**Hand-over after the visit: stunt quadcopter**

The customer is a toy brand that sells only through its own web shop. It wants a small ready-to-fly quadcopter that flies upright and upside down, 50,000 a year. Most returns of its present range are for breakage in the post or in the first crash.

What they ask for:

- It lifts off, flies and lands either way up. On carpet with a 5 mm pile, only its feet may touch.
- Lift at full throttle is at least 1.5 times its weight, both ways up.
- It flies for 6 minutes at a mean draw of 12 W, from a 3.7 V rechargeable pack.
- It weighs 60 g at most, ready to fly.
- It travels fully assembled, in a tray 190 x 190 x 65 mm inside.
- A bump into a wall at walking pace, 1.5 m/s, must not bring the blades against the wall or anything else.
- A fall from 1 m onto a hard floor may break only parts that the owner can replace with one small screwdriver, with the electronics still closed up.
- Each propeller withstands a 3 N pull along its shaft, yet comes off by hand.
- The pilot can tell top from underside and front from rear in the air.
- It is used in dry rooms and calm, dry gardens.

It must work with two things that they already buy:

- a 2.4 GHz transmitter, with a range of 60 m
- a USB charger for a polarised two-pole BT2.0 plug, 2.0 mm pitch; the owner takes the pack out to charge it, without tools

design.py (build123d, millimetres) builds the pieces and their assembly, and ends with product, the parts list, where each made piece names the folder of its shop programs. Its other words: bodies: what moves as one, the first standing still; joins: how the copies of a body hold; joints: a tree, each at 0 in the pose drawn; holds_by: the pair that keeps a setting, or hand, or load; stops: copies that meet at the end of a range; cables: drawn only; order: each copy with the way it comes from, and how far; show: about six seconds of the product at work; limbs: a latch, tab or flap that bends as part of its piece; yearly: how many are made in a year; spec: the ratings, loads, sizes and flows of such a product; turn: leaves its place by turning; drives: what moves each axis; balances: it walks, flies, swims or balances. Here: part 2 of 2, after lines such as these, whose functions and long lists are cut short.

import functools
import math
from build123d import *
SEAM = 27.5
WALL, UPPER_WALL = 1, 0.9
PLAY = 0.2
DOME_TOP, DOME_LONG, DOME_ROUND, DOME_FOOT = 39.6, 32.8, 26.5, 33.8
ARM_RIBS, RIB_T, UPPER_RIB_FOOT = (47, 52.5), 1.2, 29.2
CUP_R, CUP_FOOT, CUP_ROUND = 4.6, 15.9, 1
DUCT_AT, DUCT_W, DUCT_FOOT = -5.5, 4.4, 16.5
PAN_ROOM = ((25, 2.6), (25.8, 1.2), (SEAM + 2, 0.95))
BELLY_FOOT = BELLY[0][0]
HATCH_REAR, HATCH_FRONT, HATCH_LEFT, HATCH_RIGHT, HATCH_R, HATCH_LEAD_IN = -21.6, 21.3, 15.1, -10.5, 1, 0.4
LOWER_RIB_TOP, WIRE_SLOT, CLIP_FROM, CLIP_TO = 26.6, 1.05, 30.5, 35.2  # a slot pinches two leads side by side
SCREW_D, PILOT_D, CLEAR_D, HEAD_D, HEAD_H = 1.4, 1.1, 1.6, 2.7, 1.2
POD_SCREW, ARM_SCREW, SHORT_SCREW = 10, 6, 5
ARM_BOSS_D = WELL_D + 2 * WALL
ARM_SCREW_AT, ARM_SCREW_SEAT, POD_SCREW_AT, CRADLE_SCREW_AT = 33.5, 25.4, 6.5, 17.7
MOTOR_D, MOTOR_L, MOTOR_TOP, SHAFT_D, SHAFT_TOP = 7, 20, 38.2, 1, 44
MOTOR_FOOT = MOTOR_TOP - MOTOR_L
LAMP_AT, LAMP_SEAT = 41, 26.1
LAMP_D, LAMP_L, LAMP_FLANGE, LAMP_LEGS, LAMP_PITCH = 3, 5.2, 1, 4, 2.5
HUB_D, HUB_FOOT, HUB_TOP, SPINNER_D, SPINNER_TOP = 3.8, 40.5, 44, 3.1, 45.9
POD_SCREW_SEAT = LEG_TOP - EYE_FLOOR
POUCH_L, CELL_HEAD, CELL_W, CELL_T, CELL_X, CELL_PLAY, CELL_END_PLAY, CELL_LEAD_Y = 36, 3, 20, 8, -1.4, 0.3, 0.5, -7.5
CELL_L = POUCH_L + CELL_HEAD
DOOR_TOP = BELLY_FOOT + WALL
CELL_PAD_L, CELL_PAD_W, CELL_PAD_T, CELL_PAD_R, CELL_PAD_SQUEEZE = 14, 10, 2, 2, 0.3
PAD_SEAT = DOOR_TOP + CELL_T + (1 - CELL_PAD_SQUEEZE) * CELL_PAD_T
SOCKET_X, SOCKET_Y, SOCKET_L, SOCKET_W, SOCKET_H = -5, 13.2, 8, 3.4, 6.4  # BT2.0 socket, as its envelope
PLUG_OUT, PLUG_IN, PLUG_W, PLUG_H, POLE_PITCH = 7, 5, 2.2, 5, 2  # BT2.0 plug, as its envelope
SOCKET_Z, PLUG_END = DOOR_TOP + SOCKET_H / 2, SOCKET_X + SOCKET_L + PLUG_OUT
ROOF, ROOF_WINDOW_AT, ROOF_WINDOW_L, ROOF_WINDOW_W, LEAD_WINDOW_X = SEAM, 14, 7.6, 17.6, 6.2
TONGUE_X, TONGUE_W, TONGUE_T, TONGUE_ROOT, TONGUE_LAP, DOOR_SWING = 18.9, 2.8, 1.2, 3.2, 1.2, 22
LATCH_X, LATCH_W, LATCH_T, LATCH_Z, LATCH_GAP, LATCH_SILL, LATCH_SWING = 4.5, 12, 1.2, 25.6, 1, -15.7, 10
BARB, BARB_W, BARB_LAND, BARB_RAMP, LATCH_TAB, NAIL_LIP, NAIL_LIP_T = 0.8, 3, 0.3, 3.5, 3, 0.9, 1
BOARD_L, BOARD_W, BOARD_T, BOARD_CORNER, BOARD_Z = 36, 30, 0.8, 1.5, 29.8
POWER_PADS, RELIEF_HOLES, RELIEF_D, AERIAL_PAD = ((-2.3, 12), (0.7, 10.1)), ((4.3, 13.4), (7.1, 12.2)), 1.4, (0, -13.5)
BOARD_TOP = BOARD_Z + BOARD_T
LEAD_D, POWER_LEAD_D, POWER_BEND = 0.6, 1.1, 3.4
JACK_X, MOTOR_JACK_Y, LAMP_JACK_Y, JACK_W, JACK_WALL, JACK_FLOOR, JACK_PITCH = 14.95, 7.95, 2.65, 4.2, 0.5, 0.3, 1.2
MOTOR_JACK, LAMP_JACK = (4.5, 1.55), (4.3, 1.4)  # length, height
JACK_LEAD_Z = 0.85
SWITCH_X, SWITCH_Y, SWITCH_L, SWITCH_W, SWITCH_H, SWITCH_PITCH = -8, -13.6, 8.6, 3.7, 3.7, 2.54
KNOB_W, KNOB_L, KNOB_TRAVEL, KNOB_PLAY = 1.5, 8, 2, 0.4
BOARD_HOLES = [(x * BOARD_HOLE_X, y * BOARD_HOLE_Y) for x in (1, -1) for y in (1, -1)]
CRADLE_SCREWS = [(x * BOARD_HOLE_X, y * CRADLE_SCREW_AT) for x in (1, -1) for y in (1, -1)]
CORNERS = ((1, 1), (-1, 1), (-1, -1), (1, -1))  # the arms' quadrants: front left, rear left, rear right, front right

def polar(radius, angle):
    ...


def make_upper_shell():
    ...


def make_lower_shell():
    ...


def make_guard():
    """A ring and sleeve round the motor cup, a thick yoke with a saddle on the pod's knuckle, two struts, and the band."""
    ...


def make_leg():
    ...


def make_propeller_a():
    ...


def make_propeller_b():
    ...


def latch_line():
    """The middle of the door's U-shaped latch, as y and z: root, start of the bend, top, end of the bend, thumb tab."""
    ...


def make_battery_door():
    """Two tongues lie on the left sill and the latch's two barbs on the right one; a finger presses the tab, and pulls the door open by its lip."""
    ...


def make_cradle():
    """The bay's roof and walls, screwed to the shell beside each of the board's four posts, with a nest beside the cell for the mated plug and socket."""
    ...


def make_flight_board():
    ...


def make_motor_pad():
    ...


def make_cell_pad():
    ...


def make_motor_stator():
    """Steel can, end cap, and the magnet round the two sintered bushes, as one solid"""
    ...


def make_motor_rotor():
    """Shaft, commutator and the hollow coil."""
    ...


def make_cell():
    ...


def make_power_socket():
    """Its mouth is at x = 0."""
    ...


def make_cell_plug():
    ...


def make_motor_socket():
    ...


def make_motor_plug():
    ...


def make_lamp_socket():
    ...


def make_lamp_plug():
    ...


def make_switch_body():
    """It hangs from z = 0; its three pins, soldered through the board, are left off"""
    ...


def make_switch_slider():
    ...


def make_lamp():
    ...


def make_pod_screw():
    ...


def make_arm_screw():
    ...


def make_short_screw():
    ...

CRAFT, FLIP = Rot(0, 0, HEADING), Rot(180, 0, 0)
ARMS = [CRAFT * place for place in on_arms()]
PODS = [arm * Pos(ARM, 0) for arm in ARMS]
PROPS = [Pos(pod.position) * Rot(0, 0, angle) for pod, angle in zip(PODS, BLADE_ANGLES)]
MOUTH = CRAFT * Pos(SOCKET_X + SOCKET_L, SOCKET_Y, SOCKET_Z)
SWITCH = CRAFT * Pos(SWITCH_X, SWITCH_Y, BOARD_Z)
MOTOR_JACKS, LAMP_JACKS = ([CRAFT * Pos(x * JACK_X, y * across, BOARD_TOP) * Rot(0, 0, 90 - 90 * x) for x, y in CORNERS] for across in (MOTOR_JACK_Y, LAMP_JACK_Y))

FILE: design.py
if __name__ == "__main__":
    guard, leg, prop_a, prop_b = make_guard(), make_leg(), make_propeller_a(), make_propeller_b()
    stator, rotor, pad, lamp = make_motor_stator(), make_motor_rotor(), make_motor_pad(), make_lamp()
    pod_screw, arm_screw, short_screw = make_pod_screw(), make_arm_screw(), make_short_screw()
    motor_socket, motor_plug, lamp_socket, lamp_plug = make_motor_socket(), make_motor_plug(), make_lamp_socket(), make_lamp_plug()
    assembly = Compound(children=[
        CRAFT * make_lower_shell(),  # Lower shell-1
        CRAFT * make_upper_shell(),  # Upper shell-1
        CRAFT * make_cradle(),  # Cradle-1
        CRAFT * make_battery_door(),  # Battery door-1
        CRAFT * Pos(0, 0, BOARD_Z) * make_flight_board(),  # Flight board-1
        CRAFT * Pos(CELL_X, 0, DOOR_TOP) * make_cell(),  # Cell-1
        CRAFT * Pos(CELL_X, 0, PAD_SEAT - CELL_PAD_T) * make_cell_pad(),  # Cell pad-1
        MOUTH * make_power_socket(),  # Power socket-1
        MOUTH * make_cell_plug(),  # Cell plug-1
        SWITCH * make_switch_body(),  # Switch body-1
        SWITCH * Pos(-KNOB_TRAVEL / 2, 0) * make_switch_slider(),  # Switch slider-1
        *[place * motor_socket for place in MOTOR_JACKS],  # Motor socket
        *[place * motor_plug for place in MOTOR_JACKS],  # Motor plug
        *[place * lamp_socket for place in LAMP_JACKS],  # Lamp socket
        *[place * lamp_plug for place in LAMP_JACKS],  # Lamp plug
        *[pod * guard for pod in PODS],  # Guard
        *[pod * leg for pod in PODS],  # Leg
        *[pod * Pos(0, 0, CUP_FOOT + WALL) * pad for pod in PODS],  # Motor pad
        *[pod * Pos(0, 0, MOTOR_FOOT) * stator for pod in PODS],  # Motor stator
        *[pod * Pos(0, 0, MOTOR_FOOT) * rotor for pod in PODS],  # Motor rotor
        PROPS[0] * prop_a,  # Orange propeller A-1
        PROPS[1] * prop_b,  # Black propeller B-1
        PROPS[2] * prop_a,  # Black propeller A-1
        PROPS[3] * prop_b,  # Orange propeller B-1
        *[arm * Pos(LAMP_AT, 0, LAMP_SEAT + LAMP_FLANGE) * Rot(0, 0, 90) * FLIP * lamp for arm in ARMS],  # LED
        *[arm * Pos(ARM_SCREW_AT, 0, ARM_SCREW_SEAT) * FLIP * arm_screw for arm in ARMS],  # Arm screw
        *[pod * Pos(POD_SCREW_AT, 0, POD_SCREW_SEAT) * FLIP * pod_screw for pod in PODS],  # Pod screw
        *[CRAFT * Pos(x, y, ROOF + WALL) * short_screw for x, y in CRADLE_SCREWS],  # Cradle screw
        *[CRAFT * Pos(x, y, BOARD_TOP) * short_screw for x, y in BOARD_HOLES],  # Board screw
    ])


def spot(place, *point):
    return [round(v, 3) for v in (place * Pos(*point)).position]


def way(place, *direction):
    return [round(v, 4) for v in ((place * Pos(*direction)).position - place.position).normalized()]


def passing(place, point, direction):
    return ["frame", spot(place, *point), way(place, *direction)]


def from_plug(k, jack, length, pole, lane, sag, z):
    """From a plug at the board's front or rear edge, round the cradle, and through the clip in arm k at height z; lane and sag are how far out and down it swings."""
    side, arm = math.prod(CORNERS[k]), ARMS[k]
    across = -side * (ARM_BOSS_D / 2 + 0.05 + WIRE_SLOT * (0.25 + 0.5 * pole))
    start, swing = side * (0.5 - pole) * JACK_PITCH, lane + 0.7 * pole
    return [passing(jack, (length / 2 - JACK_WALL, start, JACK_LEAD_Z), (1, 0, 0)),
            passing(jack, (swing, start + side * (swing - length / 2 + JACK_WALL), JACK_LEAD_Z - sag), (0, side, -sag / 2)),
            passing(arm, (CLIP_FROM, across, z + 0.2), (1, 0, -0.2)),
            passing(arm, (CLIP_TO - 1, across, z), (1, 0, 0))]


def plug_pin(k, pole):
    """The pin, 1 or 2, that a lead of arm k starts from: the leads' lanes are mirrored from arm to arm, but the sockets are only turned."""
    return 1 + pole if math.prod(CORNERS[k]) < 0 else 2 - pole


def motor_lead(k, pole):
    """On past the lamp, through the ribs' slots and down the duct. Pin 1 takes the plus lead: red turns a motor clockwise, white anticlockwise."""
    side, arm, pod, run = math.prod(CORNERS[k]), ARMS[k], PODS[k], PAN_ROOM[0][0] + 0.55
    near = side * (0.5 - pole) * WIRE_SLOT / 2
    return {"d": LEAD_D, "finish": (("red", "blue"), ("white", "black"))[k % 2][plug_pin(k, pole) - 1] + " plastic", "through": [
        *from_plug(k, MOTOR_JACKS[k], MOTOR_JACK[0], pole, 4.6, 1, run),
        passing(arm, (LAMP_AT + 0.2 * pole, -side * (3.15 + LEAD_D * pole), run), (1, 0, 0)),
        passing(arm, (ARM_RIBS[0] - RIB_T / 2, near, run), (1, 0, 0)),
        passing(arm, (ARM_RIBS[1] + RIB_T, near, run), (1, 0, 0)),
        passing(pod, (DUCT_AT - 2.4, near, run), (1, 0, 0)),
        passing(pod, (DUCT_AT - 0.1, near, run - 2.3), (0, 0, -1)),
        passing(pod, (DUCT_AT - 0.1, near, MOTOR_FOOT + 2.6), (0, 0, -1)),
        passing(pod, (-MOTOR_D / 2, near, MOTOR_FOOT + 0.5), (1, 0, 0))]}


def lamp_lead(k, pole):
    """Over the motor's leads in the clip, and up to the lamp's legs. Pin 1 takes the black lead, from the cathode."""
    side, z = math.prod(CORNERS[k]), LAMP_SEAT + LAMP_FLANGE + 2.4
    return {"d": LEAD_D, "finish": ("black", "red")[plug_pin(k, pole) - 1] + " plastic", "through": [
        *from_plug(k, LAMP_JACKS[k], LAMP_JACK[0], pole, 6.1, 0.2, PAN_ROOM[0][0] + 0.65 + LEAD_D),
        passing(ARMS[k], (CLIP_TO + 1.8, -side * (2.7 + LEAD_D * pole), SEAM - 0.6), (1, side * 0.25, 0.55)),
        passing(ARMS[k], (LAMP_AT - 0.25, side * (0.5 - pole) * LAMP_PITCH, z), (1, side * (0.9 - 0.5 * pole), 0.6))]}


def power_lead(pole):
    """From its pad over the board and down through a relief hole, which keeps pull and bending off the solder; then a loop by which the socket comes out of the hatch."""
    pad, hole, r = Vector(POWER_PADS[pole]), Vector(RELIEF_HOLES[pole]), POWER_BEND
    middle, top, turn = (pad + hole) / 2, BOARD_Z - r, SOCKET_X - 5.7
    return {"d": POWER_LEAD_D, "finish": ("red", "black")[pole] + " rubber", "through": [
        passing(CRAFT, (pad.X, pad.Y, BOARD_TOP), (0, 0, 1)), passing(CRAFT, (middle.X, middle.Y, BOARD_TOP + r), hole - pad),
        passing(CRAFT, (hole.X, hole.Y, BOARD_TOP), (0, 0, -1)), passing(CRAFT, (hole.X, hole.Y, BOARD_Z), (0, 0, -1)),
        passing(CRAFT, (hole.X - r, hole.Y, top), (-1, 0, 0)), passing(CRAFT, (turn, hole.Y, top), (-1, 0, 0)),
        passing(CRAFT, (turn - r, hole.Y, top - r), (0, 0, -1)), passing(CRAFT, (turn, hole.Y, top - 2 * r), (1, 0, 0)),
        passing(CRAFT, (SOCKET_X, SOCKET_Y, SOCKET_Z + (pole - 0.5) * POLE_PITCH), (1, 0, 0.1 + 0.5 * pole))]}


def cell_lead(pole):
    """33 mm from the cell's head to its plug, laid across the front of the bay."""
    x, z, r = CELL_X + CELL_L / 2, SOCKET_Z + (pole - 0.5) * POLE_PITCH, POWER_BEND
    return {"d": POWER_LEAD_D, "finish": ("red", "black")[pole] + " rubber", "through": [
        passing(CRAFT, (x, CELL_LEAD_Y, z), (1, 0, 0)), passing(CRAFT, (x + r, CELL_LEAD_Y + r, z), (0, 1, 0)),
        passing(CRAFT, (x + r, SOCKET_Y - r, z), (0, 1, 0)), passing(CRAFT, (x, SOCKET_Y, z), (-1, 0, 0)),
        passing(CRAFT, (PLUG_END, SOCKET_Y, z), (-1, 0, 0))]}


def aerial():
    """A quarter wave of wire under the dome."""
    return {"d": LEAD_D, "finish": "white plastic", "through": [
        passing(CRAFT, (*AERIAL_PAD, BOARD_TOP), (0, 0, 1)), passing(CRAFT, (0, AERIAL_PAD[1] + 4, BOARD_TOP + 4.5), (0, 1, 0.35)),
        passing(CRAFT, (-2, 0, DOME_TOP - 2.5), (-0.5, 1, 0)), passing(CRAFT, (-13, 6, BOARD_TOP + 4), (-1, 0.2, -0.3))]}


def copies(name, count=4):
    return [f"{name}-{k + 1}" for k in range(count)]


def put(names, side, travel):
    return {"put": names, "from": side, "travel": travel}


ABOVE, BELOW = [0, 0, 1], [0, 0, -1]
ROTORS = ("front left", "rear left", "rear right", "front right")
PROPELLERS = ("Orange propeller A-1", "Black propeller B-1", "Black propeller A-1", "Orange propeller B-1")
LIFTING = (-1, 1, -1, 1)
JACKS, PLUGS = (copies(f"Motor {half}") + copies(f"Lamp {half}") for half in ("socket", "plug"))
MOTOR = "coreless brushed DC motor 720, 7 x 20, 1 mm shaft, 3.7 V 1.8 A, 0.8 ohm, 48000 rpm without load, reversible"
SLIDE_SWITCH = "slide switch SS12D00 with detent, 8 mm knob, 50 V 0.5 A"
BLACK, ORANGE = "#26272a plastic", "#f8603e plastic"

product = {
    "name": "Toy quadcopter for upright and inverted flight",
    "yearly": 50000,
    "pieces": {
        "Upper shell": {"folder": "upper_shell", "material": "ABS", "finish": "#b3202c paint"},
        "Lower shell": {"folder": "lower_shell", "material": "ABS", "finish": BLACK},
        "Cradle": {"folder": "cradle", "material": "ABS", "finish": BLACK},
        "Battery door": {"folder": "battery_door", "material": "ABS", "finish": BLACK},
        "Guard": {"folder": "guard", "material": "PA6", "finish": BLACK},
        "Leg": {"folder": "leg", "material": "PA6", "finish": BLACK},
        "Orange propeller A": {"folder": "propeller_a", "material": "PA6", "finish": ORANGE},
        "Orange propeller B": {"folder": "propeller_b", "material": "PA6", "finish": ORANGE},
        "Black propeller A": {"folder": "propeller_a", "material": "PA6", "finish": BLACK},
        "Black propeller B": {"folder": "propeller_b", "material": "PA6", "finish": BLACK},
        "Flight board": {"folder": "flight_board", "material": "FR4", "finish": "green"},
        "Motor pad": {"folder": "motor_pad", "material": "foam", "finish": "black foam"},
        "Cell pad": {"folder": "cell_pad", "material": "foam", "finish": "black foam"},
        "Motor stator": {"bought": MOTOR, "material": "steel", "finish": "nickel", "grams": 3},
        "Motor rotor": {"bought": MOTOR, "material": "steel", "finish": "steel", "grams": 0.5},
        "Cell": {"bought": "lithium polymer cell 8 x 20 x 39 (802036), 3.7 V 380 mAh 25 C, with 9 A protection circuit, thermistor and 33 mm leads", "finish": "aluminium", "grams": 10},
        "Cell plug": {"bought": "plug BT2.0, 2 poles, keyed, 9 A, on the cell's leads", "material": "PA6", "finish": "white plastic", "grams": 0.15},
        "Power socket": {"bought": "socket BT2.0, 2 poles, keyed, 9 A, with 24 AWG leads", "material": "PA6", "finish": "white plastic", "grams": 0.25},
        "Motor socket": {"bought": "socket Molex Pico-EZmate 78171-0002, 2 poles, keyed, 2.5 A", "material": "PA6", "finish": "black plastic", "grams": 0.03},
        "Motor plug": {"bought": "plug Molex Pico-EZmate 78172-0002, 2 poles, keyed, 2.5 A, on the motor's leads", "material": "PA6", "finish": "black plastic", "grams": 0.02},
        "Lamp socket": {"bought": "socket JST BM02B-ACHSS, 2 poles, keyed, 2 A", "material": "PA6", "finish": "white plastic", "grams": 0.03},
        "Lamp plug": {"bought": "plug JST ACHR-02V-S, 2 poles, keyed, 2 A, on the lamp's leads", "material": "PA6", "finish": "white plastic", "grams": 0.02},
        "Switch body": {"bought": SLIDE_SWITCH, "material": "steel", "finish": "nickel", "grams": 0.2},
        "Switch slider": {"bought": SLIDE_SWITCH, "material": "PA6", "finish": "black plastic", "grams": 0.05},
        "LED": {"bought": "LED 3", "finish": "clear"},  # it comes with its leads and plug
        "Arm screw": {"bought": f"TAPPING {SCREW_D}x{ARM_SCREW}"},
        "Pod screw": {"bought": f"TAPPING {SCREW_D}x{POD_SCREW}"},
        "Cradle screw": {"bought": f"TAPPING {SCREW_D}x{SHORT_SCREW}"},
        "Board screw": {"bought": f"TAPPING {SCREW_D}x{SHORT_SCREW}"},
    },
    "bodies": {"frame": ["Lower shell-1"], "slider": ["Switch slider-1"],
               **{f"{name} rotor": [shaft, prop] for name, shaft, prop in zip(ROTORS, copies("Motor rotor"), PROPELLERS)}},
    "joins": [*[[prop, shaft, "press"] for prop, shaft in zip(PROPELLERS, copies("Motor rotor"))],
              *[[can, "Lower shell-1", "press"] for can in copies("Motor stator")],  # ribs hold its foot and the turret its head; the foam pad lifts it off the ledges
              *[[lamp, "Lower shell-1", "glue"] for lamp in copies("LED")],
              ["Battery door-1", "Lower shell-1", "snap"],
              ["Cell pad-1", "Cradle-1", "glue"],  # the foam is self-adhesive
              *[[part, "Flight board-1", "solder"] for part in ("Switch body-1", *JACKS)],
              *[[plug, socket, "press"] for plug, socket in zip(("Cell plug-1", *PLUGS), ("Power socket-1", *JACKS))]],  # sprung contacts hold it, and a hand pulls it out
    "joints": [*[{"name": name, "type": "hinge", "on": "frame", "moves": f"{name} rotor", "at": spot(pod, 0, 0, MOTOR_TOP), "axis": ABOVE} for name, pod in zip(ROTORS, PODS)],
               {"name": "power", "type": "slide", "on": "frame", "moves": "slider", "at": spot(SWITCH, 0, 0, -SWITCH_H), "axis": way(CRAFT, 1, 0, 0),
                "range": [0, KNOB_TRAVEL], "holds_by": ["Switch slider-1", "Switch body-1"]}],
    "stops": [{"joint": "power", "at": end, "between": ["Switch slider-1", "Switch body-1"]} for end in (0, KNOB_TRAVEL)],
    "limbs": [{"name": "latch", "of": "Battery door-1",  # both legs of the U bend
               "box": [[LATCH_X - LATCH_W / 2 - PLAY, LATCH_SILL - 2 * BARB, BELLY_FOOT - LATCH_TAB - PLAY], [LATCH_X + LATCH_W / 2 + PLAY, latch_line()[2][0], LATCH_Z]],
               "at": spot(CRAFT, LATCH_X, *latch_line()[3]), "axis": way(CRAFT, 1, 0, 0), "range": [0, LATCH_SWING]}],
    # Direct drive, 0.74 mN m an ampere, 0.95 ohm with bridge and shunt. At 1.8 A, which takes 3.3 V, the propeller turns at 20000 rpm and lifts 0.23 N either way;
    # that is full throttle, which the controller holds by the measured current. It hovers at 15300 rpm and 1.05 A.
    # The peak is the torque at the current limit of 2 A, at which a rotor starts, and reverses from the hover in 0.23 s.
    "drives": [{"joint": name, "by": [can, shaft], "rated": 0.0013, "peak": 0.0015, "speed": 20000 * 6, "brake": False}
               for name, can, shaft in zip(ROTORS, copies("Motor stator"), copies("Motor rotor"))],
    "balances": True,
    # Rails: CELL 3.7 V (3.3 to 4.2), from the cell through its protection, plug and socket (9 A each) and two 24 AWG leads to J1;
    #   VBAT, the same behind the transistor Q2, which the slide switch SW1 turns on: 2.8 A in the hover, 7.3 A at full throttle, 8.1 A with all four motors at their limit;
    #   LOGIC, the same through SW1 itself, 40 mA, and from it +3V0 by the regulator U4, for controller U1, gyro and accelerometer U2 and receiver U3.
    # Motors front left, rear left, rear right, front right: from the H-bridges Q3 to Q10 (4.5 A, each gate driven by U1), by socket M1 to M4, plug and two 30 AWG leads.
    #   U1 reads each bridge's shunt R11 to R14 in its pulses and narrows them to hold 2 A, also at stall and in reversal, within 0.2 ms; the cell's protection waits 10 ms.
    #   It stops all motors when one draws the current of a blocked propeller for 0.5 s (3.2 W in the coil, 8 K).
    # Lamps: 10 mA each from VBAT through R5 to R8, flashed by Q1, by socket J2 to J5, plug and two leads. Aerial: 31 mm of wire in AE1.
    # There are no brakes or encoders. The switch under the belly cuts drives, logic and lamps; the bridges also switch off when the signal is lost.
    "cables": [*[lead(k, pole) for lead in (motor_lead, lamp_lead) for k in range(4) for pole in (0, 1)],
               *[lead(pole) for lead in (power_lead, cell_lead) for pole in (0, 1)], aerial()],
    "order": [
        {"put": ["Lower shell-1"]},
        put(copies("Motor pad"), ABOVE, 15),
        *[put([can, shaft], ABOVE, 15) for can, shaft in zip(copies("Motor stator"), copies("Motor rotor"))],
        put(copies("LED"), ABOVE, 10),
        {"group": "bay", "steps": [{"put": ["Cradle-1"]}, put(["Cell pad-1"], BELOW, 12)]},
        put(["@bay"], ABOVE, 30),
        put(copies("Cradle screw"), ABOVE, 10),
        # All soldering, the power leads' and the aerial's too, is done on the loose board
        {"group": "board", "steps": [{"put": ["Flight board-1"]}, put(JACKS, ABOVE, 6), put(["Switch body-1", "Switch slider-1"], BELOW, 6)]},
        put(["@board"], ABOVE, 30),
        put(copies("Board screw"), ABOVE, 10),
        put(PLUGS, ABOVE, 6),  # and their leads are pressed into the clips and slots
        put(["Upper shell-1"], ABOVE, 25),
        put(copies("Arm screw"), BELOW, 16),
        put(copies("Guard"), BELOW, 40),
        put(copies("Leg"), BELOW, 12),
        put(copies("Pod screw"), BELOW, 14),
        put(list(PROPELLERS), ABOVE, 16),
        # The socket came in on the board's leads; it hangs out of the hatch and takes the plug there, and both follow the cell in
        {"group": "plugged", "steps": [{"put": ["Power socket-1"]}, put(["Cell plug-1"], way(CRAFT, 1, 0, 0), PLUG_IN + 1)]},
        put(["Cell-1"], BELOW, 12),
        put(["@plugged"], BELOW, 12),
        {"put": ["Battery door-1"], "turn": {"at": spot(CRAFT, 0, HATCH_LEFT, DOOR_TOP), "axis": way(CRAFT, 1, 0, 0), "angle": DOOR_SWING},
         "path": [[v * (TONGUE_LAP + 2 * PLAY) for v in way(CRAFT, 0, *polar(1, 180 + DOOR_SWING))], [0, 0, -12]]},
    ],
    "show": [{"move": {"power": KNOB_TRAVEL}, "seconds": 0.3}, {"light": True, "seconds": 0.4},
             {"move": {name: 1440 * turn for name, turn in zip(ROTORS, LIFTING)}, "seconds": 2, "steady": True},
             {"move": {name: 2520 * turn + 360 for name, turn in zip(ROTORS, LIFTING)}, "seconds": 1.5, "steady": True},
             {"move": {name: 360 for name in ROTORS}, "seconds": 2.5}],
    "spec": {"grams": 50, "volts": 3.7, "watts": 12, "run_hours": 0.1,
             "loads": [{"on": PROPELLERS[0], "newtons": 3, "way": ABOVE, "at": spot(PROPS[0], 0, 0, SPINNER_TOP)}]},
}
